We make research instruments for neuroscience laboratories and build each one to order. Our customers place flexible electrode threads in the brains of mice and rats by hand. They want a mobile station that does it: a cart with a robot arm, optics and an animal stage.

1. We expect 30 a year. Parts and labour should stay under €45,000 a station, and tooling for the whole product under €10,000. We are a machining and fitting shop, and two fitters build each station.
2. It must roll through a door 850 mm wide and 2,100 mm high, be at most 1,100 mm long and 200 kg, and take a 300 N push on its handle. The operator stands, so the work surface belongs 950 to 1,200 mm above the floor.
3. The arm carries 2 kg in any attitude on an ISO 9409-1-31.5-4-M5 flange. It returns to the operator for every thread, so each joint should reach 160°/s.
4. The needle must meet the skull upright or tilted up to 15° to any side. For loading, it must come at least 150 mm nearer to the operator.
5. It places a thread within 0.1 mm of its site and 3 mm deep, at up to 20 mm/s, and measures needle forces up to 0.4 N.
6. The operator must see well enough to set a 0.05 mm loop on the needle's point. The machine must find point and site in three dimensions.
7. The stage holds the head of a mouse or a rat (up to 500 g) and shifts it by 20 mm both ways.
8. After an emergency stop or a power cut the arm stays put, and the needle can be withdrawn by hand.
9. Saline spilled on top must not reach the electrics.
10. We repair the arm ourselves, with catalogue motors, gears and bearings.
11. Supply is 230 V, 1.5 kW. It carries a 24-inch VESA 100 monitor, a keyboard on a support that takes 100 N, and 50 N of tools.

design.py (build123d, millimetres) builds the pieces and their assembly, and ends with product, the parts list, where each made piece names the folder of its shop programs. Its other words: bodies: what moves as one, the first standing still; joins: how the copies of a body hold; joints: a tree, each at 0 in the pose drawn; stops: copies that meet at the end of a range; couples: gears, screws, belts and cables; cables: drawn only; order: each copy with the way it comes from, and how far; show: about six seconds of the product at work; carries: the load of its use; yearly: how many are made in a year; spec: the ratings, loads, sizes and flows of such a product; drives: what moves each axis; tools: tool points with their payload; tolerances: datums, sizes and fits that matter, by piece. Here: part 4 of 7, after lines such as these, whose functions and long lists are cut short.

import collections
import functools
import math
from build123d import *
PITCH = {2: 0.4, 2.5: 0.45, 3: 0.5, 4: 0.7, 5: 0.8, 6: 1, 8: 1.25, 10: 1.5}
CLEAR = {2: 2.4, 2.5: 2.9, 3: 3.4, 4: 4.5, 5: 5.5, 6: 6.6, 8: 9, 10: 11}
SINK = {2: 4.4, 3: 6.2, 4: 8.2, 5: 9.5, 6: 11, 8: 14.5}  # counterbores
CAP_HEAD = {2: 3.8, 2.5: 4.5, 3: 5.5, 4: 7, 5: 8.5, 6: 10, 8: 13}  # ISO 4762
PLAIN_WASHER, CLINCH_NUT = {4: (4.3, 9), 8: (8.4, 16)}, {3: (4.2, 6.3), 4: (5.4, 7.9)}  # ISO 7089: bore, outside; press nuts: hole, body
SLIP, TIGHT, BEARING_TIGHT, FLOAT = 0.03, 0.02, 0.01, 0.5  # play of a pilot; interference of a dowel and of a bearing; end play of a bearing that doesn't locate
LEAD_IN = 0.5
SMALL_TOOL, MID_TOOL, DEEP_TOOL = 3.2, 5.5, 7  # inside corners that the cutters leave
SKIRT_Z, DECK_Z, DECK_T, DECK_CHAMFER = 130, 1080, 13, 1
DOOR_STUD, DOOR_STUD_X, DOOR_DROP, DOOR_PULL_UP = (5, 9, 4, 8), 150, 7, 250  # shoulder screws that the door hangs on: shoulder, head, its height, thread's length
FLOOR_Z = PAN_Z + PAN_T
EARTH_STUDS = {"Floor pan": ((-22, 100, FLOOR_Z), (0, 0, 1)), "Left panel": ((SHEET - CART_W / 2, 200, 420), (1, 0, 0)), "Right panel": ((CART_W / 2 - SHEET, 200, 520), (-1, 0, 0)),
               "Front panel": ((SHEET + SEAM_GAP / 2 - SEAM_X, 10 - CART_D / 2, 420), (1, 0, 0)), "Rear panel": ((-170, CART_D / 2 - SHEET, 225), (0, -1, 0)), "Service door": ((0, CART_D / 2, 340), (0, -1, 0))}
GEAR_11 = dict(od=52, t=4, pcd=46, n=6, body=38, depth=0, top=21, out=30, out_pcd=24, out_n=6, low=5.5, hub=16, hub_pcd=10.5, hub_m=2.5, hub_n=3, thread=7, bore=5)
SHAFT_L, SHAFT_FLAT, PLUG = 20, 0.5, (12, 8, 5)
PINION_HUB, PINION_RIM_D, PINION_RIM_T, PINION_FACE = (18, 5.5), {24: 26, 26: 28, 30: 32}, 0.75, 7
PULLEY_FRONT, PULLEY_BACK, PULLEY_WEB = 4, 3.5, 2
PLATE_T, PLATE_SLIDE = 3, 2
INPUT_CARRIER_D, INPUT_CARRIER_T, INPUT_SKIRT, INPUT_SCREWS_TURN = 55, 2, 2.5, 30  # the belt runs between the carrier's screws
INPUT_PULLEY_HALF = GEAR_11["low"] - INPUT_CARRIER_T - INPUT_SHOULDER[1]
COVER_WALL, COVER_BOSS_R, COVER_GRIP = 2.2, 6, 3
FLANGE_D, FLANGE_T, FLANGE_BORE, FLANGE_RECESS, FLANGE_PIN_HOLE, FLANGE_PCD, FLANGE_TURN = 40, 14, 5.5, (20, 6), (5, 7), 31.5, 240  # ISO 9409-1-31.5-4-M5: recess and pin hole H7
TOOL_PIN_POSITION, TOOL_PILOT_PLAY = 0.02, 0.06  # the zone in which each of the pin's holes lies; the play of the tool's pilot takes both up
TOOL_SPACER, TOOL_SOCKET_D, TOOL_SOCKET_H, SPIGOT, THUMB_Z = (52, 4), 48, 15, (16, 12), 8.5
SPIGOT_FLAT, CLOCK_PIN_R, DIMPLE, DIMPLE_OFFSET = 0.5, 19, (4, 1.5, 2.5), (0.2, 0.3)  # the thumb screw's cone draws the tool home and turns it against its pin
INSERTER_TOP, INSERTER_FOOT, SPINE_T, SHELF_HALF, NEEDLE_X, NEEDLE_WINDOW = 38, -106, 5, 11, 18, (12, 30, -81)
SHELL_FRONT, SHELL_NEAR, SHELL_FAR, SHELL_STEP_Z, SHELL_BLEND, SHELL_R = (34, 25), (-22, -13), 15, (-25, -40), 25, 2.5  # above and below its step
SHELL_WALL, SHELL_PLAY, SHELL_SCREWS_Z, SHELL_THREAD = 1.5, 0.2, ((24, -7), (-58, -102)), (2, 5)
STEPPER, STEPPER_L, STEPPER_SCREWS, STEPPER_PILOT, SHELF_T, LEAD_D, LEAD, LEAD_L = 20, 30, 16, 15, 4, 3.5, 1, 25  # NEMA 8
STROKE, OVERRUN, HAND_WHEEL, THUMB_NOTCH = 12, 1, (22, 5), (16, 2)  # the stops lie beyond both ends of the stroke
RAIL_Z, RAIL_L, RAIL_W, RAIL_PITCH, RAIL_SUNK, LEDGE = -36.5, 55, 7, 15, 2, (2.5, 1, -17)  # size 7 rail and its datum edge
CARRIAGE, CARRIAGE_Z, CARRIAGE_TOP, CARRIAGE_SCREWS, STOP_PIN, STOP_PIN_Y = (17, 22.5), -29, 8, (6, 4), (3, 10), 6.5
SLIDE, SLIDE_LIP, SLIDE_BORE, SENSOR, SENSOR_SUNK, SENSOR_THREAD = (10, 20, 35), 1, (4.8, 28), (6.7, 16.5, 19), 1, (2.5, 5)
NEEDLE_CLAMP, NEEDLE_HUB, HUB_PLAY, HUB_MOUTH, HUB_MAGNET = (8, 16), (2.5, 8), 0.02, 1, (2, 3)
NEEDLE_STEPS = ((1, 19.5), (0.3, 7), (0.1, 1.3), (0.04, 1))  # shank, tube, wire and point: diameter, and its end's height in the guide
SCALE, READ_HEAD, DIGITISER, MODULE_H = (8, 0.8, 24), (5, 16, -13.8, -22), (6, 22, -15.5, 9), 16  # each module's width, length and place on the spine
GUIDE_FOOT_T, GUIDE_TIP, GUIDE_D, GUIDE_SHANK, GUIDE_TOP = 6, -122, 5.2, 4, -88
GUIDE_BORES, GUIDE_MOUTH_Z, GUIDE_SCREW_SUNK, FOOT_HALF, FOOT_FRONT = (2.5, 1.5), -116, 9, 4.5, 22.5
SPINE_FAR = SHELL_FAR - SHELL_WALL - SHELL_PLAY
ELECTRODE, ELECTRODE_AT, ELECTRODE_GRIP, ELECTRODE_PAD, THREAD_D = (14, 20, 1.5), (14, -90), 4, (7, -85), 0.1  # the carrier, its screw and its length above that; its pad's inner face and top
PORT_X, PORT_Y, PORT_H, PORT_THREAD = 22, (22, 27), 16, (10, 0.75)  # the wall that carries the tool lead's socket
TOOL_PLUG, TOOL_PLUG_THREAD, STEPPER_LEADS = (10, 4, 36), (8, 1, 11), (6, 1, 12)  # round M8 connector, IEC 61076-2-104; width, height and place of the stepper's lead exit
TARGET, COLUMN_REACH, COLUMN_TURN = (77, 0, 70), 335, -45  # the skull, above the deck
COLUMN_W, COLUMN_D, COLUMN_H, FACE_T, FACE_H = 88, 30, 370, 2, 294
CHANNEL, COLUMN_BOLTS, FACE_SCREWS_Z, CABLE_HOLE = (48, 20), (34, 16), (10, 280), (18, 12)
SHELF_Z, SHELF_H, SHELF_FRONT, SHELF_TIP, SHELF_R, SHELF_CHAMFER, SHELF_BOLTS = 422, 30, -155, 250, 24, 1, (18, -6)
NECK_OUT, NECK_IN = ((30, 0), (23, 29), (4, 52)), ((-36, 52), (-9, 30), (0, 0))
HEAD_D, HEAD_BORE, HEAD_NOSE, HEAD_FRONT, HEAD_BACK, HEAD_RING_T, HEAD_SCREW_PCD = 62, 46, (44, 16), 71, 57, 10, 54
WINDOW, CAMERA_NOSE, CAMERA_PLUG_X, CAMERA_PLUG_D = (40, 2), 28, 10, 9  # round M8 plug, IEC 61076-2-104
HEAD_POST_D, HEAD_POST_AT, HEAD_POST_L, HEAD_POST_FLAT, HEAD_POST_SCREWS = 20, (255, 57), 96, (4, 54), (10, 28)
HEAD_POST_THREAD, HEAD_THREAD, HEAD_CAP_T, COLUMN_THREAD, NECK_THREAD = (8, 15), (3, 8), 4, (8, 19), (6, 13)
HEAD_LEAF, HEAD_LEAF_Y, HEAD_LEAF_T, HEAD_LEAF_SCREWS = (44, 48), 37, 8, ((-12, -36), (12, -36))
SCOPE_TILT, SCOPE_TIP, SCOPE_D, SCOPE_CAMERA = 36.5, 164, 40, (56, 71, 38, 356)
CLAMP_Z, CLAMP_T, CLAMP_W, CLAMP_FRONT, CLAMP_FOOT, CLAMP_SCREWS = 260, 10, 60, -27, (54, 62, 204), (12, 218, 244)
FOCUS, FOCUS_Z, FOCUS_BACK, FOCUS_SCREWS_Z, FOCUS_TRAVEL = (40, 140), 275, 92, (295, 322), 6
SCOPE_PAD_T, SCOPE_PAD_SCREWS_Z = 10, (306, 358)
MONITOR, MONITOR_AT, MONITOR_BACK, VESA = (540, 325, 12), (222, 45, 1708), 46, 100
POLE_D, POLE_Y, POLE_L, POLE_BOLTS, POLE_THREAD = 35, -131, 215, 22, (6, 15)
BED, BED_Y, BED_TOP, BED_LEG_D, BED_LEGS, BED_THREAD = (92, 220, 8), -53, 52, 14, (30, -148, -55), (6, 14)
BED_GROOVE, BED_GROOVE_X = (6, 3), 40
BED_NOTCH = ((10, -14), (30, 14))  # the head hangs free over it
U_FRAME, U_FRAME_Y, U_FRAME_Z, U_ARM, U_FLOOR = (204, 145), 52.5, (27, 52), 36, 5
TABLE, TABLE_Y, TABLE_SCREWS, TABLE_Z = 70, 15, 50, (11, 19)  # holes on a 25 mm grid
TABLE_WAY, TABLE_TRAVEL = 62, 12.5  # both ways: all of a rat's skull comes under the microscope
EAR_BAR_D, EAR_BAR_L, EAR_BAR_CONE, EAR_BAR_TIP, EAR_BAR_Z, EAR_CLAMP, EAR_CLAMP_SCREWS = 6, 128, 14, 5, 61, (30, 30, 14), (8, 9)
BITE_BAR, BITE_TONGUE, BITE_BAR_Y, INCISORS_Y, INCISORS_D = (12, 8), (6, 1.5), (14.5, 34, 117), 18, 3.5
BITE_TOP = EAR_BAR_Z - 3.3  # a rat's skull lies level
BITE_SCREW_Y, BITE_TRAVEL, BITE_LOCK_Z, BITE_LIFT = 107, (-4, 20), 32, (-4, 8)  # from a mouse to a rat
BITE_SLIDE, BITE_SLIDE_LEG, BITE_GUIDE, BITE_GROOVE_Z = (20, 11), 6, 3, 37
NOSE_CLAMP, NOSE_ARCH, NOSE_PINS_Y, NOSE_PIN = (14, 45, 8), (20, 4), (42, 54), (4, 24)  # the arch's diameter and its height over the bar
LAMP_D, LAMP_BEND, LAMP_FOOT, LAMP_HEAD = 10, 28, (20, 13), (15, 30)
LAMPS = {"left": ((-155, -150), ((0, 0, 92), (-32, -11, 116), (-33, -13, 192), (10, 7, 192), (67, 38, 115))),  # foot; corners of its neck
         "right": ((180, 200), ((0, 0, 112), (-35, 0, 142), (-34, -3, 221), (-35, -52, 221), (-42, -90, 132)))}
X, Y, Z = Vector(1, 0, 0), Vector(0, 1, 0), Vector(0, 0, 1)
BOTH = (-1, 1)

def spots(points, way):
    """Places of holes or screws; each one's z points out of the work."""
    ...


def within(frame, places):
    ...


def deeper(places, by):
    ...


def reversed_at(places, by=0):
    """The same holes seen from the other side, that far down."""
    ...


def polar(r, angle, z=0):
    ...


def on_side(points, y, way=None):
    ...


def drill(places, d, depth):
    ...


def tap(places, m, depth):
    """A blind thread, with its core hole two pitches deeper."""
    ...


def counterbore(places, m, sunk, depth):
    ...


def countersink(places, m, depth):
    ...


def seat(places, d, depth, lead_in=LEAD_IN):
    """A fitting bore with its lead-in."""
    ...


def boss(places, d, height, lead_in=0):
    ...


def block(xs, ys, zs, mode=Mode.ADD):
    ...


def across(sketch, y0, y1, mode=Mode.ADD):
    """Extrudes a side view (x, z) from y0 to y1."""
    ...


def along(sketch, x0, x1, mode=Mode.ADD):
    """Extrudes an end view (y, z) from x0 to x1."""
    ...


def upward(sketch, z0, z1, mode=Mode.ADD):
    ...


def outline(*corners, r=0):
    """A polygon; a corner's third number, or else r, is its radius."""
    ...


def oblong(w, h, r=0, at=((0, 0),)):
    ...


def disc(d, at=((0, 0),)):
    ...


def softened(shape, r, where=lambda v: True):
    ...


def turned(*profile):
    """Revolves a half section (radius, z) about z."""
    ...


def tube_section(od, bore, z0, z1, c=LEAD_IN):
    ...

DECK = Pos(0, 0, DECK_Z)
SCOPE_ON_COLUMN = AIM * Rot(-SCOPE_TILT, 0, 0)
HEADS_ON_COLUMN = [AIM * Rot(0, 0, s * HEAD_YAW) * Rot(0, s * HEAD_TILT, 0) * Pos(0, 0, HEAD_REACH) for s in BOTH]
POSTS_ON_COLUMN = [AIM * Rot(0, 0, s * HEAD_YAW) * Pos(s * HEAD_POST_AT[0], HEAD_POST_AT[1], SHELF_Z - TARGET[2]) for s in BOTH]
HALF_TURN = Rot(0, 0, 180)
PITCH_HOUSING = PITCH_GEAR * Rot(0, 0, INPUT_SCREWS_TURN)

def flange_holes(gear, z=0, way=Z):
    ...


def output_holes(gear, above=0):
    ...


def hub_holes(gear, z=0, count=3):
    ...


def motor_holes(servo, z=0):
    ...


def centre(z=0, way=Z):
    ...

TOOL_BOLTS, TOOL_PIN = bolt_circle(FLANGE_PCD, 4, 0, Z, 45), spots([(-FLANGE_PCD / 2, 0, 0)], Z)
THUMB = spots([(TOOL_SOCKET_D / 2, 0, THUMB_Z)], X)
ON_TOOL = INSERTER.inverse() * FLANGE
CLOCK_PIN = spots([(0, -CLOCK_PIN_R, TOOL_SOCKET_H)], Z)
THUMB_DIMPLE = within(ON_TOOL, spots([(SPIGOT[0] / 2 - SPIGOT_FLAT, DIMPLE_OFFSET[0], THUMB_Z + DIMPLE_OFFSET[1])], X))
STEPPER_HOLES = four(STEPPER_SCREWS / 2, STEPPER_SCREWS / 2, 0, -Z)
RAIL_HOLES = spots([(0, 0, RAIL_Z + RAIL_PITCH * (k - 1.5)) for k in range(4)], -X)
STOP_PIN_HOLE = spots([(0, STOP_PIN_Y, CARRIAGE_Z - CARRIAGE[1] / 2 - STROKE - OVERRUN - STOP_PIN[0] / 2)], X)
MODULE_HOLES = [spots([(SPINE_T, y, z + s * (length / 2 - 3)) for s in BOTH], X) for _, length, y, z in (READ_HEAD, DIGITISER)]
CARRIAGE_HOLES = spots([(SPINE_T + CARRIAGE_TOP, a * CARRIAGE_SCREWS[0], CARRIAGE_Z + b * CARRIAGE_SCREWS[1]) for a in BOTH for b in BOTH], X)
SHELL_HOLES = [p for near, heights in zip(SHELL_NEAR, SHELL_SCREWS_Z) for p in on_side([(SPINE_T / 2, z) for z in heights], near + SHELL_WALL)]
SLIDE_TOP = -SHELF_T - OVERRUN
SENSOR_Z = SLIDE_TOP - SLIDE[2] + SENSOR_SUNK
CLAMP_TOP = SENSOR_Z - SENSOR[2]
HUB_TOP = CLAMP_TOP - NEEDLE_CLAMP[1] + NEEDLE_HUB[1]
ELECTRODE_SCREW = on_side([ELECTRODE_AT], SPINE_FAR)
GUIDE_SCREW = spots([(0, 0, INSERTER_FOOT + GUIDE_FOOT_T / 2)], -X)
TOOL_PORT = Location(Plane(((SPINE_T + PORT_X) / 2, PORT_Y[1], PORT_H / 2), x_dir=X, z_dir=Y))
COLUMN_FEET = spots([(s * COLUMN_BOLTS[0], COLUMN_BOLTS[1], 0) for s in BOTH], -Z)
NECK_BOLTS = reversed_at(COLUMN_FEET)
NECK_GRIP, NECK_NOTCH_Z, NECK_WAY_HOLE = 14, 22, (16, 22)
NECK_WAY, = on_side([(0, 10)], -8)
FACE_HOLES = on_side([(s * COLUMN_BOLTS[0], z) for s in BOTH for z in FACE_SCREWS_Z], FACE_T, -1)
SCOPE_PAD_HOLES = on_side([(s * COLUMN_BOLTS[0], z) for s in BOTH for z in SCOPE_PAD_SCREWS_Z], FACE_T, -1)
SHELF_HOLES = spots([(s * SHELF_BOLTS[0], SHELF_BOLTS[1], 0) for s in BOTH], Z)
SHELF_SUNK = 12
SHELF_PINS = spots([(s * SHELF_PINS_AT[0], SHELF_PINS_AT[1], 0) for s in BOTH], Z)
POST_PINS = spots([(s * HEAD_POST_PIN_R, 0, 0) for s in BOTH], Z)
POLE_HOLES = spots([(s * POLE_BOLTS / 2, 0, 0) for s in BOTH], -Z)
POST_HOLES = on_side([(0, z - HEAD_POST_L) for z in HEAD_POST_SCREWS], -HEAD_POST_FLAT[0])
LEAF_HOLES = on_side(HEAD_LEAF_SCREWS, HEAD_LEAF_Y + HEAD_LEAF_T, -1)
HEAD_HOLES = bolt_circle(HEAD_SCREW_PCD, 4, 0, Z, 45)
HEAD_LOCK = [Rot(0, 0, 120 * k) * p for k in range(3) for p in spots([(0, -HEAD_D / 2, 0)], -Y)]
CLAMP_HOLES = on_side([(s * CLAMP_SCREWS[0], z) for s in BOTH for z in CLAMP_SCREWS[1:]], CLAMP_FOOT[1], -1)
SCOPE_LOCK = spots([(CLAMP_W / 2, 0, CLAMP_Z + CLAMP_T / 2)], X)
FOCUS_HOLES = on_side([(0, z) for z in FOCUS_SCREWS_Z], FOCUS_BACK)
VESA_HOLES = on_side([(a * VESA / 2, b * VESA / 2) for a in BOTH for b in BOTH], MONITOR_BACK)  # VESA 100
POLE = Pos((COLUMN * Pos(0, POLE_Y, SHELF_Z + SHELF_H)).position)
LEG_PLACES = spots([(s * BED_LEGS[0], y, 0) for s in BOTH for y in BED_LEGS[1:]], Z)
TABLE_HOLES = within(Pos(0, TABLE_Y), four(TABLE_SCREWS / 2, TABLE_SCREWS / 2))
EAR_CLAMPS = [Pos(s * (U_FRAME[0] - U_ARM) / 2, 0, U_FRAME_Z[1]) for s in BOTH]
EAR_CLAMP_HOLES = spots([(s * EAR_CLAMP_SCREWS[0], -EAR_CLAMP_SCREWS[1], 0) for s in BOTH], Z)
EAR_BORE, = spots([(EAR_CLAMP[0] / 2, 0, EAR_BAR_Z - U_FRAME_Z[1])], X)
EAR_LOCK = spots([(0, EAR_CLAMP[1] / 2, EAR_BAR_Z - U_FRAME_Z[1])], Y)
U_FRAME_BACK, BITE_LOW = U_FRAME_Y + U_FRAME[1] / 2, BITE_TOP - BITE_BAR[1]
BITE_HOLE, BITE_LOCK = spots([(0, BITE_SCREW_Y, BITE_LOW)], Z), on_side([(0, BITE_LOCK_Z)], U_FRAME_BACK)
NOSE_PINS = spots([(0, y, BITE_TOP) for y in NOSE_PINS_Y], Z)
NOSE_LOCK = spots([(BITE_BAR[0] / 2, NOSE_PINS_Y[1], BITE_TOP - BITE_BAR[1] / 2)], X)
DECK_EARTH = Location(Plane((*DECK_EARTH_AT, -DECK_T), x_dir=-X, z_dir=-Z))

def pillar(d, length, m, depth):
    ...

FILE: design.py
def make_tool_socket():
    pilot, r, low = (FLANGE_RECESS[0] - TOOL_PILOT_PLAY) / 2, TOOL_SOCKET_D / 2, 1 - FLANGE_RECESS[1]
    with BuildPart() as socket:
        turned((0, low), (pilot - LEAD_IN, low), (pilot, low + LEAD_IN), (pilot, TOOL_SPACER[1]), (r, TOOL_SPACER[1]), (r, TOOL_SOCKET_H - 1), (r - 1, TOOL_SOCKET_H), (0, TOOL_SOCKET_H))
        seat(centre(TOOL_SOCKET_H), SPIGOT[0] + SLIP, TOOL_SOCKET_H - low)
        counterbore(deeper(TOOL_BOLTS, -TOOL_SOCKET_H), 5, 5.5, TOOL_SOCKET_H - TOOL_SPACER[1])
        drill(deeper(TOOL_PIN, -TOOL_SOCKET_H), 5 - TIGHT, TOOL_SOCKET_H - TOOL_SPACER[1])
        drill(CLOCK_PIN, 4 - TIGHT, TOOL_SOCKET_H - TOOL_SPACER[1])
        drill(THUMB, 4, r)
    return socket.part


def shell_view(back, sides, wall=0):
    """The cover from the side or the front: straight at the back, with a blended step in its other edge."""
    way = math.copysign(1, sides[0] - back)
    rise = wall * math.tan(math.atan2(abs(sides[0] - sides[1]), SHELL_STEP_Z[0] - SHELL_STEP_Z[1]) / 2)
    wide, slim = [side - way * wall for side in sides]
    return outline((back, INSERTER_TOP - wall), (wide, INSERTER_TOP - wall), (wide, SHELL_STEP_Z[0] + rise, SHELL_BLEND - wall), (slim, SHELL_STEP_Z[1] + rise, SHELL_BLEND + wall), (slim, INSERTER_FOOT), (back, INSERTER_FOOT))


def port_view(more=0):
    """The ear on the spine's far edge, from the front; grown, it gives the cover's hood."""
    root, low, top, run = SPINE_FAR + more, -more, PORT_H + more, SMALL_TOOL + 1
    return outline((SPINE_FAR - 1, low - run), (root, low - run), (root, low, SMALL_TOOL - more), (PORT_Y[1], low), (PORT_Y[1], top), (root, top, SMALL_TOOL - more), (root, top + run), (SPINE_FAR - 1, top + run))


def make_inserter_frame():
    (pad, pad_top), foot_top = ELECTRODE_PAD, INSERTER_FOOT + GUIDE_FOOT_T
    flat = Rot(0, 0, FLANGE_TURN - 90) * oblong(SPIGOT[0], SPIGOT[0], 0, [(SPIGOT[0] - SPIGOT_FLAT, 0)])
    with BuildPart() as frame:
        along(shell_view(SPINE_FAR, SHELL_NEAR, SHELL_WALL), 0, SPINE_T)
        block((0, SPINE_T), (SHELL_NEAR[0], SHELL_FAR), (INSERTER_TOP - SHELL_WALL - SHELL_PLAY, INSERTER_TOP), Mode.SUBTRACT)
        block((SPINE_T, NEEDLE_X + SHELF_HALF), (-SHELF_HALF, SHELF_HALF), (-SHELF_T, 0))
        along(outline((-FOOT_HALF, INSERTER_FOOT), (SPINE_FAR, INSERTER_FOOT), (SPINE_FAR, pad_top), (pad, pad_top), (pad, foot_top, SMALL_TOOL), (-FOOT_HALF, foot_top)), SPINE_T, FOOT_FRONT)
        drill(ELECTRODE_SCREW, 3, SPINE_FAR - pad)
        along(port_view(), 0, SPINE_T)
        block((SPINE_T, PORT_X), PORT_Y, (0, PORT_H))
        drill([TOOL_PORT], PORT_THREAD[0], PORT_Y[1] - PORT_Y[0])
        block((SPINE_T, SPINE_T + LEDGE[1]), (-RAIL_W / 2 - LEDGE[0], -RAIL_W / 2), (RAIL_Z - RAIL_L / 2, LEDGE[2]))  # the rail is pressed against it
        boss(centre(0, -X), *SPIGOT, LEAD_IN)
        along(flat, -SPIGOT[1], 0, Mode.SUBTRACT)
        seat(THUMB_DIMPLE, DIMPLE[1], DIMPLE[2], (DIMPLE[0] - DIMPLE[1]) / 2)
        drill(reversed_at(within(ON_TOOL, CLOCK_PIN)), 4 + SLIP, SPINE_T)
        along(oblong(*NEEDLE_WINDOW[:2], SMALL_TOOL, [(0, NEEDLE_WINDOW[2])]), 0, SPINE_T, Mode.SUBTRACT)
        drill(spots([(NEEDLE_X, 0, 0)], Z), STEPPER_PILOT + 0.1, SHELF_T)
        drill(within(Pos(NEEDLE_X, 0), reversed_at(STEPPER_HOLES)), CLEAR[2], SHELF_T)
        drill(spots([(NEEDLE_X, 0, INSERTER_FOOT)], -Z), GUIDE_SHANK + 0.01, GUIDE_FOOT_T)  # the guide comes out to change the needle
        drill(GUIDE_SCREW, CLEAR[3], GUIDE_SCREW_SUNK)
        drill(GUIDE_SCREW, 3, NEEDLE_X)
        counterbore(RAIL_HOLES, 3, RAIL_SUNK, SPINE_T)
        drill(reversed_at(STOP_PIN_HOLE), STOP_PIN[0] - TIGHT, SPINE_T)
        drill(MODULE_HOLES[0] + MODULE_HOLES[1], 2, SPINE_T)
        tap(SHELL_HOLES, *SHELL_THREAD)
    return frame.part


def shell(wall):
    with BuildPart() as solid:
        across(shell_view(0, SHELL_FRONT, wall), SHELL_NEAR[0], SHELL_FAR)
        along(shell_view(SHELL_FAR - wall, SHELL_NEAR, wall), 0, SHELL_FRONT[0], Mode.INTERSECT)
        fillet([edge for edge in solid.edges() if edge.center().X > NEEDLE_X and edge.bounding_box().size.Z > 1], SHELL_R - wall)
    return solid.part


def make_inserter_cover():
    """No lead passes through it, so it slides off alone."""
    x, half = ELECTRODE_AT[0], ELECTRODE[0] / 2 + SHELL_PLAY
    with BuildPart() as cover:
        add(shell(0))
        along(port_view(SHELL_PLAY + SHELL_WALL), 0, PORT_X + SHELL_PLAY + SHELL_WALL)  # the hood, in which the tool lead's cores turn and part
        add(shell(SHELL_WALL), mode=Mode.SUBTRACT)
        along(port_view(SHELL_PLAY), 0, PORT_X + SHELL_PLAY, Mode.SUBTRACT)
        drill(deeper(SHELL_HOLES, -SHELL_WALL), CLEAR[2], SHELL_WALL)
        block((x - half, x + half), (SPINE_FAR, SHELL_FAR), (INSERTER_FOOT, ELECTRODE_PAD[1] + 1), Mode.SUBTRACT)  # keeps the electrode's carrier upright
        upward(oblong(THUMB_NOTCH[0], 2 * SHELL_FAR, 4, [(NEEDLE_X, THUMB_NOTCH[1] + SHELL_FAR)]), STEPPER_L + 0.5, INSERTER_TOP, Mode.SUBTRACT)  # a thumb reaches the hand wheel
    return cover.part


def make_tool_lead_socket():
    with BuildPart() as socket:
        boss(centre(0, -Z), PORT_THREAD[0], PORT_Y[1] - PORT_Y[0])
        upward(hexagon(PORT_THREAD[0] + 2), 0, TOOL_PLUG[1] - 1)
        boss(centre(), TOOL_PLUG_THREAD[0], TOOL_PLUG_THREAD[2])
    return socket.part


def make_tool_lead_plug():
    (d, start, end), (thread, _, face) = TOOL_PLUG, TOOL_PLUG_THREAD
    with BuildPart() as plug:
        turned((thread / 2, start), (d / 2, start), (d / 2, end - 10), (3, end), (0, end), (0, face), (thread / 2, face))
    return plug.part


def make_inserter_slide():
    x, y, low = SLIDE[0] / 2, SLIDE[1] / 2, SLIDE_TOP - SLIDE[2]
    with BuildPart() as slide:
        upward(outline((-x, y, 1), (x, y, 1), (x, -y, 1), (-x - SLIDE_LIP, -y), (-x - SLIDE_LIP, -CARRIAGE[0] / 2), (-x, -CARRIAGE[0] / 2)), low, SLIDE_TOP)  # its lip lies on the carriage's datum side
        upward(oblong(SENSOR[0] + SLIP, SLIDE[1]), low, SENSOR_Z, Mode.SUBTRACT)  # sets the sensor square
        tap(centre(SLIDE_TOP), 6, 9)
        drill(centre(SLIDE_TOP), *SLIDE_BORE)  # takes the lead screw, and seats the sensor's screw
        drill(centre(SLIDE_TOP), CLEAR[SENSOR_THREAD[0]], SLIDE[2])
        counterbore(within(Pos(SLIDE[0] - NEEDLE_X, 0), CARRIAGE_HOLES), 2, 4.5, SLIDE[0])
    return slide.part


def make_needle_clamp():
    d, length = NEEDLE_CLAMP
    with BuildPart() as clamp:
        turned(*tube_section(d, 0, -length, 0))
        tap(centre(), *SENSOR_THREAD)
        drill(centre(), SENSOR_THREAD[0] - PITCH[SENSOR_THREAD[0]], length)  # the thread's core goes on, and seats the magnet
        seat(centre(-length, -Z), NEEDLE_HUB[0], NEEDLE_HUB[1] + 0.5, HUB_MOUTH)
    return clamp.part


def make_needle_magnet():
    with BuildPart() as magnet:
        turned(*tube_section(HUB_MAGNET[0], 0, 0, HUB_MAGNET[1], 0.15))
    return magnet.part


def make_needle_guide():
    """It shields the point and stands clear of the needle all round, so that the sensor feels only what the point meets."""
    top, step = GUIDE_TOP, GUIDE_TIP + 4
    with BuildPart() as guide:
        turned((0, top), (GUIDE_SHANK / 2 - 0.3, top), (GUIDE_SHANK / 2, top - 0.3), (GUIDE_SHANK / 2, INSERTER_FOOT), (GUIDE_D / 2, INSERTER_FOOT), (GUIDE_D / 2, step + 1), (1.5, step), (1.5, GUIDE_TIP), (0, GUIDE_TIP))
        seat(centre(top), GUIDE_BORES[0], top - GUIDE_MOUTH_Z, 0.3)
        seat(centre(GUIDE_TIP, -Z), GUIDE_BORES[1], GUIDE_MOUTH_Z - GUIDE_TIP, 0.3)
    return guide.part


def make_needle():
    """Its stiff shank needs no bush. The thread's loop slips over the point, and the wire's shoulder drives it in."""
    low = HUB_TOP - NEEDLE_HUB[1]
    with BuildPart() as needle:
        boss(centre(low), NEEDLE_HUB[0] - HUB_PLAY, NEEDLE_HUB[1], 0.3)
        for d, height in NEEDLE_STEPS:
            boss(centre(low, -Z), d, low - GUIDE_TIP - height)
    return needle.part


def make_electrode_carrier():
    """It rides beside the needle, and slides off its slackened screw once the thread is set."""
    (w, length, t), (x, z) = ELECTRODE, ELECTRODE_AT
    low = z + ELECTRODE_GRIP - length
    with BuildPart() as carrier:
        across(oblong(w, length, 1, [(x, low + length / 2)]) - oblong(CLEAR[3], length + CLEAR[3], CLEAR[3], [(x, z + length / 2)]), SPINE_FAR, SPINE_FAR + t)
        across(oblong(w - 4, 4, 0.5, [(x, low + 6)]), SPINE_FAR + t, SPINE_FAR + t + 2.5)  # the electrode's own connector
    return carrier.part


def make_force_sensor():  # its beam and stops are inside it
    with BuildPart() as sensor:
        upward(oblong(*SENSOR[:2], 0.5), CLAMP_TOP, SENSOR_Z)
        drill(centre(SENSOR_Z), *SENSOR_THREAD)
        boss(centre(CLAMP_TOP, -Z), SENSOR_THREAD[0], SENSOR_THREAD[1] - 1)
    return sensor.part


def spine_module(size, holes):
    width, length, y, z = size
    with BuildPart() as module:
        along(oblong(width, length, 0.5, [(y, z)]), SPINE_T, SPINE_T + MODULE_H)
        drill(reversed_at(holes), CLEAR[2], MODULE_H)
    return module.part


def make_needle_read_head():
    return spine_module(READ_HEAD, MODULE_HOLES[0])


def make_force_digitiser():
    return spine_module(DIGITISER, MODULE_HOLES[1])


def make_needle_scale():
    with BuildPart() as strip:
        upward(oblong(*SCALE[:2], 0, [(0, -(SLIDE[1] + SCALE[1]) / 2)]), SLIDE_TOP - SCALE[2], SLIDE_TOP)
    return strip.part


def make_needle_stepper():
    with BuildPart() as motor:
        upward(oblong(STEPPER, STEPPER, 1), 0, STEPPER_L)
        boss(centre(0, -Z), STEPPER_PILOT, 1.5)
        across(oblong(STEPPER_LEADS[0], 3, 0.5, [(0, STEPPER_LEADS[2])]), STEPPER / 2, STEPPER / 2 + STEPPER_LEADS[1])
        drill(centre(-1.5, -Z), LEAD_D + 0.05, STEPPER_L + 1.5)
        drill(centre(4, -Z), 9.4, 18)
        drill(STEPPER_HOLES, 2, 3)
    return motor.part


def make_needle_lead_screw():
    with BuildPart() as screw:
        upward(disc(LEAD_D), -LEAD_L, STEPPER_L + 1 + HAND_WHEEL[1])
        upward(disc(9), 4.2, 21.8)  # rotor
    return screw.part


def make_needle_hand_wheel():  # winds the needle out of the brain when the power is off
    d, t = HAND_WHEEL
    with BuildPart() as wheel:
        upward(disc(d) - disc(LEAD_D) - disc(1.4, [polar(d / 2 + 0.2, 15 * k)[:2] for k in range(24)]), STEPPER_L + 1, STEPPER_L + 1 + t)
    return wheel.part


def make_needle_lead_nut():
    with BuildPart() as nut:
        upward(disc(6), SLIDE_TOP - 7, SLIDE_TOP)
        upward(oblong(8, 8, 2), SLIDE_TOP, SLIDE_TOP + 2)
        drill(centre(), LEAD_D + 0.05, 7 - SLIDE_TOP)
    return nut.part


def rail_section(play):
    half = RAIL_W / 2
    return outline(*[(s * (w + play), h) for s in BOTH for w, h in ((half, 0), (half, 2.2 + play), (half - 0.6, 2.8), (half, 3.4 - play), (half, 4.8 + play))[::s]])


def make_needle_rail():
    with BuildPart() as rail:
        upward(Pos(SPINE_T, 0) * Rot(0, 0, -90) * rail_section(0), RAIL_Z - RAIL_L / 2, RAIL_Z + RAIL_L / 2)
        drill(deeper(RAIL_HOLES, SPINE_T), 3, 4.8)
    return rail.part


def make_needle_carriage():
    with BuildPart() as carriage:
        upward(Pos(SPINE_T, 0) * Rot(0, 0, -90) * (oblong(CARRIAGE[0], 6.5, 0, [(0, 4.75)]) - rail_section(0.03)), CARRIAGE_Z - CARRIAGE[1] / 2, CARRIAGE_Z + CARRIAGE[1] / 2)
        drill(CARRIAGE_HOLES, 2, 3.2)
    return carriage.part


# ======== Column and optics ========
def make_column():
    with BuildPart() as column:
        block((-COLUMN_W / 2, COLUMN_W / 2), (FACE_T, COLUMN_D), (0, COLUMN_H))
        block((-CHANNEL[0] / 2, CHANNEL[0] / 2), (FACE_T, FACE_T + CHANNEL[1]), (0, COLUMN_H), Mode.SUBTRACT)  # cable channel
        tap(COLUMN_FEET, *COLUMN_THREAD)
        tap(within(Pos(0, 0, COLUMN_H), NECK_BOLTS), *NECK_THREAD)
        tap(FACE_HOLES, 3, 6)
        tap(SCOPE_PAD_HOLES, 5, 7.5)
    return column.part


def make_column_face():
    with BuildPart() as face:
        block((-COLUMN_W / 2, COLUMN_W / 2), (0, FACE_T), (0, FACE_H - 0.5))
        drill(reversed_at(FACE_HOLES), CLEAR[3], FACE_T)
    return face.part


def make_column_neck():
    with BuildPart() as neck:
        with BuildSketch(Plane.YZ):
            with BuildLine():
                ThreePointArc(*NECK_OUT)
                Line(NECK_OUT[-1], NECK_IN[0])
                ThreePointArc(*NECK_IN)
                Line(NECK_IN[-1], NECK_OUT[0])
            make_face()
        extrude(amount=COLUMN_W / 2, both=True)
        top = SHELF_Z - COLUMN_H
        counterbore(deeper(NECK_BOLTS, -top), 6, top - NECK_GRIP, top)
        tap(deeper(SHELF_HOLES, -top), 8, 14.5)
        drill(deeper(SHELF_PINS, -top), 4 - TIGHT, 8)
        drill(spots([(0, CABLE_HOLE[1] + 2, top)], Z), CABLE_HOLE[0], top)
        upward(oblong(CABLE_HOLE[0] + 4, 2 * COLUMN_D, COLUMN_D, [(0, COLUMN_D + CABLE_HOLE[1] - CABLE_HOLE[0] / 2)]), NECK_NOTCH_Z, top, Mode.SUBTRACT)  # the cables' way out
        drill([NECK_WAY], *NECK_WAY_HOLE)
    return neck.part

def make_shelf():
    with BuildPart() as shelf:
        upward(outline((-SHELF_TIP, SHELF_FRONT, SHELF_R), (SHELF_TIP, SHELF_FRONT, SHELF_R), (COLUMN_W / 2, NECK_OUT[-1][0], 6), (-COLUMN_W / 2, NECK_OUT[-1][0], 6)), 0, SHELF_H)
        chamfer(shelf.edges().filter_by(Axis.Z, reverse=True), SHELF_CHAMFER)
        counterbore(deeper(SHELF_HOLES, -SHELF_H) + [Pos(0, 0, SHELF_H - SHELF_Z) * p for p in POSTS_ON_COLUMN], 8, SHELF_SUNK, SHELF_H)
        counterbore(within(Pos(0, POLE_Y) * Rot(0, 0, -COLUMN_TURN), POLE_HOLES), POLE_THREAD[0], SHELF_SUNK, SHELF_H)
        drill(reversed_at(SHELF_PINS), 4 + SLIP, 9)
        drill([Pos(0, 0, -SHELF_Z) * post * p for post in POSTS_ON_COLUMN for p in reversed_at(POST_PINS)], 3 + SLIP, 7)
    return shelf.part


def make_head_post():
    with BuildPart() as post:
        turned(*tube_section(HEAD_POST_D, 0, -HEAD_POST_L, 0))
        block((-HEAD_POST_D, HEAD_POST_D), (-HEAD_POST_D, -HEAD_POST_FLAT[0]), (-HEAD_POST_L, HEAD_POST_FLAT[1] - HEAD_POST_L), Mode.SUBTRACT)
        tap(centre(), *HEAD_POST_THREAD)
        drill(POST_PINS, 3 - TIGHT, 6.5)
        drill(POST_HOLES, CLEAR[4], HEAD_POST_D)
        drill(reversed_at(POST_HOLES, HEAD_POST_D), SINK[4], HEAD_POST_D - 10)
    return post.part


def make_tilt_plate():
    """Sets the head's tilt on its post; turned over, it serves the other side."""
    to_post = [(HEADS_ON_COLUMN[1].inverse() * POSTS_ON_COLUMN[1] * p).position for p in POST_HOLES]
    y = HEAD_LEAF_T / 2
    with BuildPart() as plate:
        across(outline((-HEAD_LEAF[0] / 2, -HEAD_LEAF[1]), (HEAD_LEAF[0] / 2 + 6, -HEAD_LEAF[1]), (to_post[0].X + 12, to_post[0].Z), (to_post[1].X, to_post[1].Z + 12), (-HEAD_LEAF[0] / 2, HEAD_RING_T / 2), r=6), -y, y)
        drill(on_side([(p.X, p.Z) for p in to_post] + list(HEAD_LEAF_SCREWS), y), 4, HEAD_LEAF_T)
    return plate.part


def make_head_bracket():
    y, t, w = HEAD_LEAF_Y, HEAD_RING_T / 2, HEAD_LEAF[0] / 2
    with BuildPart() as bracket:
        upward(softened(disc(HEAD_D) + outline((-w, 0), (w, 0), (w, y + HEAD_LEAF_T), (-w, y + HEAD_LEAF_T)), 12, lambda v: v.Y < y), -t, t)
        across(outline((-w, -t), (w, -t), (w, -HEAD_LEAF[1], 6), (-w, -HEAD_LEAF[1], 6)), y, y + HEAD_LEAF_T)
        seat(centre(t), CAMERA_NOSE + SLIP, HEAD_RING_T)
        drill(deeper(HEAD_HOLES, -t), CLEAR[3], HEAD_RING_T)
        drill(HEAD_LOCK, 4, HEAD_D / 2)
        drill(reversed_at(LEAF_HOLES), CLEAR[4], HEAD_LEAF_T)
    return bracket.part


def make_head_barrel():
    top, nose = -HEAD_RING_T / 2, -HEAD_FRONT
    with BuildPart() as barrel:
        turned((HEAD_BORE / 2, top), (HEAD_D / 2 - LEAD_IN, top), (HEAD_D / 2, top - LEAD_IN), (HEAD_D / 2, nose + HEAD_NOSE[1]), (HEAD_NOSE[0] / 2, nose), (WINDOW[0] / 2 - 1.5, nose), (WINDOW[0] / 2 - 1.5, nose + 2),
               (WINDOW[0] / 2 + 0.1, nose + 2), (WINDOW[0] / 2 + 0.1, nose + 10), (HEAD_BORE / 2, nose + 16))
        tap(deeper(HEAD_HOLES, -top), *HEAD_THREAD)
    return barrel.part


HEAD_SCREW_SEAT = HEAD_RING_T / 2 + 14


def make_head_cap():
    low = HEAD_RING_T / 2
    with BuildPart() as cap:
        turned((HEAD_BORE / 2 - 1, low), (HEAD_D / 2 - LEAD_IN, low), (HEAD_D / 2, low + LEAD_IN), (HEAD_D / 2, HEAD_BACK - 2), (HEAD_D / 2 - 2, HEAD_BACK), (0, HEAD_BACK), (0, HEAD_BACK - HEAD_CAP_T), (HEAD_BORE / 2 - 1, HEAD_BACK - HEAD_CAP_T))
        drill(spots([(CAMERA_PLUG_X, 0, HEAD_BACK)], Z), CAMERA_PLUG_D + 1, HEAD_CAP_T)
        counterbore(deeper(HEAD_HOLES, -HEAD_BACK), 3, HEAD_BACK - HEAD_SCREW_SEAT, HEAD_BACK)
    return cap.part


def make_stereo_camera():
    with BuildPart() as camera:
        upward(oblong(29, 29, 2), HEAD_RING_T / 2, HEAD_RING_T / 2 + 42)
        upward(disc(CAMERA_NOSE), -HEAD_RING_T / 2, HEAD_RING_T / 2)  # C mount
        turned((0, -HEAD_RING_T / 2), (13.5, -HEAD_RING_T / 2), (13.5, -60), (11, -60), (10, -57), (0, -57))
        boss(spots([(CAMERA_PLUG_X, 0, HEAD_RING_T / 2 + 42)], Z), CAMERA_PLUG_D, HEAD_BACK + 18 - HEAD_RING_T / 2 - 42, 1.5)  # plug
    return camera.part


def make_head_window():
    with BuildPart() as glass:
        boss(centre(2 - HEAD_FRONT), *WINDOW)
    return glass.part


def on_column(n, a):
    """A point n behind and a along the microscope's axis, as (y, z) of the column."""
    p = (SCOPE_ON_COLUMN * Pos(0, n, a)).position
    return (p.Y, p.Z)


def make_scope_bracket():
    front, top, low = FACE_T - SCOPE_PAD_T, FOCUS_Z + FOCUS[1] / 2, FOCUS_SCREWS_Z[0] - 10
    with BuildPart() as bracket:
        block((-COLUMN_W / 2, COLUMN_W / 2), (front, FACE_T), (FACE_H, COLUMN_H))
        along(outline((front, COLUMN_H), (front - 14, COLUMN_H, 4), (*on_column(FOCUS_BACK, top + 12), 6), on_column(FOCUS_BACK, low), on_column(FOCUS_BACK + SCOPE_PAD_T, low),
                      (*on_column(FOCUS_BACK + SCOPE_PAD_T, top + 2), DEEP_TOOL), (front, FACE_H)), -FOCUS[0] / 2, FOCUS[0] / 2)
        counterbore(deeper(SCOPE_PAD_HOLES, -SCOPE_PAD_T), 5, 4, SCOPE_PAD_T)
        drill(within(SCOPE_ON_COLUMN, deeper(FOCUS_HOLES, -SCOPE_PAD_T)), CLEAR[5], SCOPE_PAD_T)
    return bracket.part


def make_scope_clamp():
    w = CLAMP_W / 2
    with BuildPart() as clamp:
        upward(outline((-w, CLAMP_FRONT, 8), (w, CLAMP_FRONT, 8), (w, CLAMP_FOOT[1]), (-w, CLAMP_FOOT[1])), CLAMP_Z, CLAMP_Z + CLAMP_T)
        across(outline((-w, CLAMP_Z), (w, CLAMP_Z), (w - 8, CLAMP_Z - 22), (w - 8, CLAMP_FOOT[2], 6), (8 - w, CLAMP_FOOT[2], 6), (8 - w, CLAMP_Z - 22)), *CLAMP_FOOT[:2])
        seat(centre(CLAMP_Z + CLAMP_T), SCOPE_D + SLIP, CLAMP_T)
        drill(SCOPE_LOCK, 4, w)
        counterbore(deeper(CLAMP_HOLES, CLAMP_FOOT[0] - CLAMP_FOOT[1]), 4, 4, CLAMP_FOOT[1] - CLAMP_FOOT[0])
    return clamp.part


def make_microscope_barrel():
    r, tip, top = SCOPE_D / 2, SCOPE_TIP, SCOPE_CAMERA[3] - 10
    with BuildPart() as barrel:
        turned((0, tip + 4), (11, tip + 4), (11, tip), (13.5, tip), (13.5, tip + 8), (17, tip + 9), (17, tip + 24), (16, tip + 25), (16, tip + 50), (17.5, tip + 51), (17.5, CLAMP_Z - 6), (r, CLAMP_Z - 6),
               (r, CLAMP_Z + CLAMP_T), (r + 1, CLAMP_Z + CLAMP_T), (r + 1, CLAMP_Z + 16), (r - 1, CLAMP_Z + 17), (r - 1, top), (0, top))
    return barrel.part


def make_microscope_mount():
    with BuildPart() as ring:
        turned(*tube_section(45, 25.4, SCOPE_CAMERA[3] - 10, SCOPE_CAMERA[3], 1))  # C mount
    return ring.part


def make_microscope_camera():
    w, d, h, z = SCOPE_CAMERA
    with BuildPart() as camera:
        upward(oblong(w, d, 4, [(0, 10)]), z, z + h)
        chamfer(camera.faces().sort_by(Axis.Z)[-1].edges(), 2)
    return camera.part


def dovetail(play, y):
    return outline((-10 - play, y - 4), (10 + play, y - 4), (14 + play, y + 5 + play), (-14 - play, y + 5 + play))


def make_focus_stage_base():
    low, top, y = FOCUS_Z - FOCUS[1] / 2, FOCUS_Z + FOCUS[1] / 2, CLAMP_FOOT[1] + 8
    with BuildPart() as base:
        block((-FOCUS[0] / 2, FOCUS[0] / 2), (y, FOCUS_BACK), (low, top))
        block((-FOCUS[0] / 2, FOCUS[0] / 2), (CLAMP_FOOT[1] + 1, y), (low, low + 2))
        block((-FOCUS[0] / 2, FOCUS[0] / 2), (CLAMP_FOOT[1] - 6, y), (low + 82 + FOCUS_TRAVEL, top))  # gear box
        upward(dovetail(0.05, y), low + 2, low + 82 + FOCUS_TRAVEL, Mode.SUBTRACT)
        boss(spots([(FOCUS[0] / 2, y + 10, z) for z in (low + 28, top - 18)], X), 11, 10, 1)  # focus and lock knobs
        block((FOCUS[0] / 2, FOCUS[0] / 2 + 6), (y + 6, FOCUS_BACK), (low + 58, low + 92))  # cover of the worm
        boss(spots([(FOCUS[0] / 2, y + 3, low + z) for z in (12, 44, 76, 104)], X), 5, 2, 0.5)  # gib screws
        drill(FOCUS_HOLES, 5, 8)
    return base.part


def make_focus_stage_table():
    low, y = FOCUS_Z - FOCUS[1] / 2 + 2 + FOCUS_TRAVEL, CLAMP_FOOT[1] + 8
    with BuildPart() as table:
        block((-FOCUS[0] / 2, FOCUS[0] / 2), (CLAMP_FOOT[1], y - 0.05), (low, low + 80 - FOCUS_TRAVEL))
        upward(dovetail(0, y), low, low + 80 - FOCUS_TRAVEL)
        drill(CLAMP_HOLES, 4, 7)
    return table.part


def make_monitor():
    w, h, t = MONITOR
    with BuildPart() as monitor:
        across(oblong(w, h, 2), 0, t)
        loft([Plane.XZ.offset(-y) * oblong(w - less, h * 0.6 - less / 4, 8, [(0, -h * 0.2 + 1 + less / 8)]) for y, less in ((t, 2), (MONITOR_BACK - 8, 60))])
        across(oblong(VESA + 60, VESA + 40, 10), t, MONITOR_BACK)
        across(oblong(w - 14, h - 32, 0, [(0, 9)]), 0, 1.5, Mode.SUBTRACT)
        drill(VESA_HOLES, 4, 10)
    return monitor.part


def make_monitor_screen():
    with BuildPart() as screen:
        across(oblong(MONITOR[0] - 16.4, MONITOR[1] - 34.4, 0, [(0, 9)]), 0.5, 1.5)
    return screen.part


def make_monitor_pole():
    head = Vector(MONITOR_AT) - POLE.position
    with BuildPart() as pole:
        turned(*tube_section(POLE_D, 0, 0, POLE_L, 1))
        boss(centre(head.Z - 25), POLE_D + 12, 50)
        block((head.X - 18, head.X + 18), (head.Y + MONITOR_BACK + 3, 0), (head.Z - 20, head.Z + 20))
        across(oblong(VESA + 18, VESA + 18, 8, [(head.X, head.Z)]), head.Y + MONITOR_BACK, head.Y + MONITOR_BACK + 3)
        drill(within(Pos(head), deeper(VESA_HOLES, -3)), CLEAR[4], 3)
        drill(POLE_HOLES, *POLE_THREAD)
    return pole.part


# ======== Animal stage and lamps ========
def make_bed():
    (neck, start), (half, end), low = *BED_NOTCH, BED_TOP - BED[2]
    with BuildPart() as bed:
        upward(oblong(BED[0], BED[1], 6, [(0, BED_Y)]), low, BED_TOP)
        upward(outline((-neck, start), (neck, start), (half, end), (half, BED[1]), (-half, BED[1]), (-half, end), r=DEEP_TOOL), low, BED_TOP, Mode.SUBTRACT)
        upward(oblong(BED_GROOVE[0], BED[1], 0, [(s * BED_GROOVE_X, BED_Y) for s in BOTH]), low, low + BED_GROOVE[1], Mode.SUBTRACT)
        countersink(deeper(LEG_PLACES, -BED_TOP), 6, BED[2])
    return bed.part


def make_bed_leg():
    return pillar(BED_LEG_D, BED_TOP - BED[2], *BED_THREAD)


def make_stereotaxic_frame():
    (w, d), (low, top) = U_FRAME, U_FRAME_Z
    with BuildPart() as frame:
        upward(oblong(w, d, 8, [(0, U_FRAME_Y)]), low, top)
        upward(oblong(w - 2 * U_ARM, d, 20, [(0, U_FRAME_Y - U_ARM)]), low + U_FLOOR, top, Mode.SUBTRACT)
        drill(deeper(TABLE_HOLES, -low - U_FLOOR), CLEAR[4], U_FLOOR)
        tap([p for clamp in EAR_CLAMPS for p in within(clamp, EAR_CLAMP_HOLES)], 3, 8)
        block((-BITE_SLIDE[0] / 2, BITE_SLIDE[0] / 2), (U_FRAME_BACK - U_ARM, U_FRAME_BACK), (BITE_GROOVE_Z, top), Mode.SUBTRACT)  # guides the bite bar's slide
        tap(BITE_LOCK, 4, 11)
    return frame.part


def make_ear_bar_clamp():
    with BuildPart() as clamp:
        upward(oblong(EAR_CLAMP[0], EAR_CLAMP[1], 3), 0, EAR_CLAMP[2])
        drill([EAR_BORE], EAR_BAR_D + SLIP, EAR_CLAMP[0])
        drill(EAR_LOCK, 3, EAR_CLAMP[1] / 2)
        counterbore(deeper(EAR_CLAMP_HOLES, -EAR_CLAMP[2]), 3, 4, EAR_CLAMP[2])
    return clamp.part


def make_ear_bar():
    r = EAR_BAR_D / 2
    with BuildPart() as bar:
        turned((0, 0), (0.5, 0), (r, EAR_BAR_CONE), (r, EAR_BAR_L - LEAD_IN), (r - LEAD_IN, EAR_BAR_L), (0, EAR_BAR_L))
    return bar.part


def lock_slot(at, travel):
    """The slot of a piece that slides under a fixed M4 screw; the screw ends its travel."""
    return oblong(CLEAR[4], travel[1] - travel[0] + 4, CLEAR[4], [(0, at - sum(travel) / 2)])


def make_bite_bar():
    """Its tongue stands free in the mouth, over the lower jaw."""
    (tip, root, end), half, tongue = BITE_BAR_Y, BITE_BAR[0] / 2, BITE_TONGUE[0] / 2
    side = ((tongue, tip, 2.5), (tongue, root - 6, DEEP_TOOL), (half, root, 2), (half, end, 2))
    with BuildPart() as bar:
        upward(outline(*side, *[(-x, y, r) for x, y, r in side[::-1]]), BITE_LOW, BITE_TOP)
        block((-half, half), (tip, root), (BITE_LOW, BITE_TOP - BITE_TONGUE[1]), Mode.SUBTRACT)
        drill(spots([(0, INCISORS_Y, BITE_TOP)], Z), INCISORS_D, BITE_TONGUE[1])
        upward(lock_slot(BITE_SCREW_Y, BITE_TRAVEL), BITE_LOW, BITE_TOP, Mode.SUBTRACT)
        drill(NOSE_PINS, NOSE_PIN[0] + SLIP, BITE_BAR[1])
        drill(NOSE_LOCK, 3, half)
    return bar.part


def make_bite_bar_slide():  # sets the bar's height, and so levels the skull
    half, top, back = (BITE_SLIDE[0] - 0.05) / 2, BITE_LOW + BITE_GUIDE, U_FRAME_BACK + BITE_SLIDE_LEG
    with BuildPart() as slide:
        block((-half, half), (U_FRAME_BACK - U_ARM, back), (top - BITE_SLIDE[1], top))
        block((-half, half), (U_FRAME_BACK, back), (BITE_LOCK_Z - BITE_LIFT[1] - 6, top))
        upward(oblong(BITE_BAR[0] + 0.05, 2 * back), BITE_LOW, top, Mode.SUBTRACT)
        across(lock_slot(BITE_LOCK_Z, BITE_LIFT), U_FRAME_BACK, back, Mode.SUBTRACT)
        drill(BITE_HOLE, 4, BITE_SLIDE[1] - BITE_GUIDE)
    return slide.part


def make_nose_clamp():  # holds the snout down on the bite bar
    (w, length, h), (d, rise), (tip, root, _) = NOSE_CLAMP, NOSE_ARCH, BITE_BAR_Y
    with BuildPart() as clamp:
        upward(oblong(w, length, 2, [(0, tip + length / 2)]), BITE_TOP, BITE_TOP + h)
        across(disc(d, [(0, BITE_TOP + rise - d / 2)]), tip, root, Mode.SUBTRACT)
        drill(reversed_at(NOSE_PINS), NOSE_PIN[0] - TIGHT, h)
    return clamp.part


def table_way(play, z, middle=0):
    return Pos(middle, z) * HALF_TURN * dovetail(play, 0)


def micrometer_head(places):
    for d, start, end in ((9, 0, 44), (14, 16, 38), (6, 0, 72)):
        boss(deeper(places, -start), d, end - start)
    boss(deeper(places, -52), 14, 14, 1)


def make_stage_table_base():
    z, side, front = TABLE_Z[0], TABLE / 2, TABLE_Y - TABLE / 2
    with BuildPart() as base:
        upward(oblong(TABLE, TABLE, 2, [(0, TABLE_Y)]), 0, z)
        across(table_way(0.05, z), TABLE_Y - TABLE_WAY / 2, TABLE_Y + TABLE_WAY / 2, Mode.SUBTRACT)
        block((side - 2, side + 18), (front, front + 14), (2, z))
        micrometer_head(on_side([(side + 11, z - 3)], front))
        drill(reversed_at(TABLE_HOLES), 6, 10)
    return base.part


def make_stage_table_saddle():
    (low, z), side, front, reach = TABLE_Z, TABLE / 2, TABLE_Y - TABLE / 2, TABLE_WAY / 2 - TABLE_TRAVEL
    with BuildPart() as saddle:
        upward(oblong(TABLE, TABLE, 2, [(0, TABLE_Y)]), low + 0.05, z)
        across(table_way(0, low), TABLE_Y - reach, TABLE_Y + reach)
        along(table_way(0.05, z, TABLE_Y), -TABLE_WAY / 2, TABLE_WAY / 2, Mode.SUBTRACT)
        block((-side, 14 - side), (front - 14, front), (low + 0.05, U_FRAME_Z[0] - 1))
        micrometer_head(spots([(-side, front - 7.5, z + 2)], -X))
    return saddle.part


def make_stage_table_top():
    z, reach = TABLE_Z[1], TABLE_WAY / 2 - TABLE_TRAVEL
    with BuildPart() as top:
        upward(oblong(TABLE, TABLE - 1, 2, [(0, TABLE_Y)]), z + 0.05, U_FRAME_Z[0])
        along(table_way(0, z, TABLE_Y), -reach, reach)
        drill(deeper(TABLE_HOLES, -U_FRAME_Z[0]), 4, 8)
    return top.part


def lamp_tip(side):
    points = LAMPS[side][1]
    return Location(Plane(points[-1], z_dir=Vector(points[-1]) - Vector(points[-2])))


def make_gooseneck(side):
    with BuildPart() as neck:
        with BuildLine() as path:
            FilletPolyline((0, 0, 0), *LAMPS[side][1], radius=LAMP_BEND)
        with BuildSketch():
            Circle(LAMP_D / 2)
        sweep(path=path.line)
        boss(centre(), *LAMP_FOOT, 1)
        boss(centre(0, -Z), 10, DECK_T + 8)
    return neck.part


def make_lamp_head():
    r, h = LAMP_HEAD[0] / 2, LAMP_HEAD[1]
    with BuildPart() as head:
        turned((0, 0), (r - 1, 0), (r, 1), (r, h - 3), (r - 2, h), (3, h), (3, h + 3), (0, h + 4))
    return head.part


# ======== Standard fasteners ========
def hexagon(across_flats):
    with BuildSketch() as sketch:
        RegularPolygon(across_flats / 2, 6, major_radius=False)
    return sketch.sketch


@functools.cache
def make_fastener(kind, m, length):
    key = {2: 1.5, 2.5: 2, 3: 2.5, 4: 3, 5: 4, 6: 5, 8: 6}.get(m, 2)
    with BuildPart() as part:
        if kind == "ISO2338":
            turned(*tube_section(m, 0, 0, length, 0.1 * m))
        elif kind == "ISO4035":
            upward(hexagon(16) - disc(m), 0, 5)
        elif kind == "ISO10511":
            upward(hexagon(7) - disc(m), 0, 3.2)
            upward(disc(6.6) - disc(m), 3.2, length)
        elif kind == "ISO7089":
            upward(disc(PLAIN_WASHER[m][1]) - disc(PLAIN_WASHER[m][0]), 0, length)
        elif kind == "CLINCH":
            upward(disc(CLINCH_NUT[m][0]) - disc(m), -0.9, 0)
            upward(disc(CLINCH_NUT[m][1]) - disc(m), 0, length)
        elif kind in ("STUD", "weld stud"):
            boss(centre(), m, length, 0.12 * m)
            if kind == "weld stud":
                boss(centre(), 5.5, 1)
        elif kind == "washer":
            upward(disc(2 * m) - disc(m + 0.3) - disc(0.8, [polar(m, 30 * k)[:2] for k in range(12)]), 0, length)
        elif kind == "spacer":
            upward(disc(2 * m) - disc(m + 0.2), 0, length)
        elif kind == "shoulder":
            shoulder, head, height, thread = DOOR_STUD
            turned((0, -thread), (m / 2, -thread), (m / 2, -2), (m / 2 - 0.5, -2), (m / 2 - 0.5, 0), (shoulder / 2, 0), (shoulder / 2, length), (head / 2, length), (head / 2, length + height, 0.4), (0, length + height))
            upward(hexagon(2.5), length + height / 2, length + height, Mode.SUBTRACT)
        elif kind == "TAPPING":
            turned((0, -length), (0.1 * m, -length), (m / 2, 0.8 * m - length), (m / 2, 0), (0.95 * m, 0), (0.95 * m, 0.48 * m), (0.62 * m, 0.83 * m), (0, 0.83 * m))
        else:
            boss(centre(0, -Z), m, length, (m - 1) / 2 if kind == "cone thumb" else 0)
            top = 0
            if kind == "ISO4762":
                turned((0, 0), (CAP_HEAD[m] / 2, 0), (CAP_HEAD[m] / 2, 0.9 * m), (CAP_HEAD[m] / 2 - 0.1 * m, top := m), (0, m))
            elif kind == "ISO7380":
                turned((0, 0), (0.95 * m, 0), (0.95 * m, 0.12 * m), (0.5 * m, top := 0.55 * m), (0, 0.55 * m))
            elif kind == "ISO10642":
                turned((0, 0), (1.12 * m, 0), (m / 2, -0.62 * m), (0, -0.62 * m))
            elif "thumb" in kind:
                upward(disc(3 * m) - disc(0.25 * m, [polar(1.53 * m, 20 * k)[:2] for k in range(18)]), 0, 1.5 * m)
            if "thumb" not in kind:
                upward(hexagon(key if kind == "ISO4762" else m / 2), top - 0.4 * m, top, Mode.SUBTRACT)
    return part.part


Fastener = collections.namedtuple("Fastener", "kind m length body places")
CAP, BUTTON, SUNK, SET, DOWEL, LOCK_NUT, WASHER = "ISO4762", "ISO7380", "ISO10642", "ISO4026", "ISO2338", "ISO10511", "ISO7089"


def raised(frame, places, by=0):
    """Where the screws' heads bear: that far out of the holes of a piece."""
    return within(frame, deeper(places, -by))


def each(frames, places, by=0):
    return [p for frame in frames for p in raised(frame, places, by)]


def joint_fasteners(name, drive, link, output, output_at, web, housing, plate=PLATE_T):
    """The screws of one belt-driven joint."""
    g, servo, joint = drive.gear, drive.servo, name.lower()
    flange, pulley_screw, pulley_seat = within(drive.gear_at, flange_holes(g, g["t"])), (CAP, g["hub_m"], 6), PULLEY_WEB
    output_screw = (BUTTON, 3, 8) if g is GEAR_11 else (CAP, 3, web + 4)  # in the wrist, the flange's servo and its tie slide in over the heads
    if g is GEAR_11:  # from outside, through the input's carrier and the cupped pulley
        flange, pulley_screw, pulley_seat = within(PITCH_HOUSING, flange_holes(g, -INPUT_CARRIER_T, -Z)), (BUTTON, g["hub_m"], 8), INPUT_PULLEY_HALF
    set_screw = 5 if servo["shaft"] > 5 else 6
    return {f"{name} housing screw": Fastener(CAP, 3, housing, link, raised(drive.link, flange)),
            f"{name} output screw": Fastener(*output_screw, output, raised(output_at, output_holes(g, web))),
            f"{name} pulley screw": Fastener(*pulley_screw, f"{joint} input", raised(drive.link * drive.pulley_at, hub_holes(g), pulley_seat)),
            f"{name} motor screw": Fastener(CAP, servo["m"], 8 if plate == PLATE_T else 12, link, raised(drive.link * drive.motor_at, motor_holes(servo), plate)),
            f"{name} pinion screw": Fastener(SET, 3, set_screw, f"{joint} rotor", raised(drive.link * drive.pinion_at, spots([(servo["shaft"] / 2 - SHAFT_FLAT, 0, PINION_HUB[1] / 2)], X), set_screw))}


def cover_screws(frame, points, y):
    return [p for s in BOTH for p in raised(frame, on_side(points, s * y), COVER_GRIP)]


ON_PAN = Pos(0, 0, FLOOR_Z)
EARTHS = [Location(Plane(at, x_dir=X if out[2] else Z, z_dir=out)) for at, out in EARTH_STUDS.values()]
LUGS = [*deeper(EARTHS, -1), DECK * DECK_EARTH * Pos(0, 0, 0.5)]
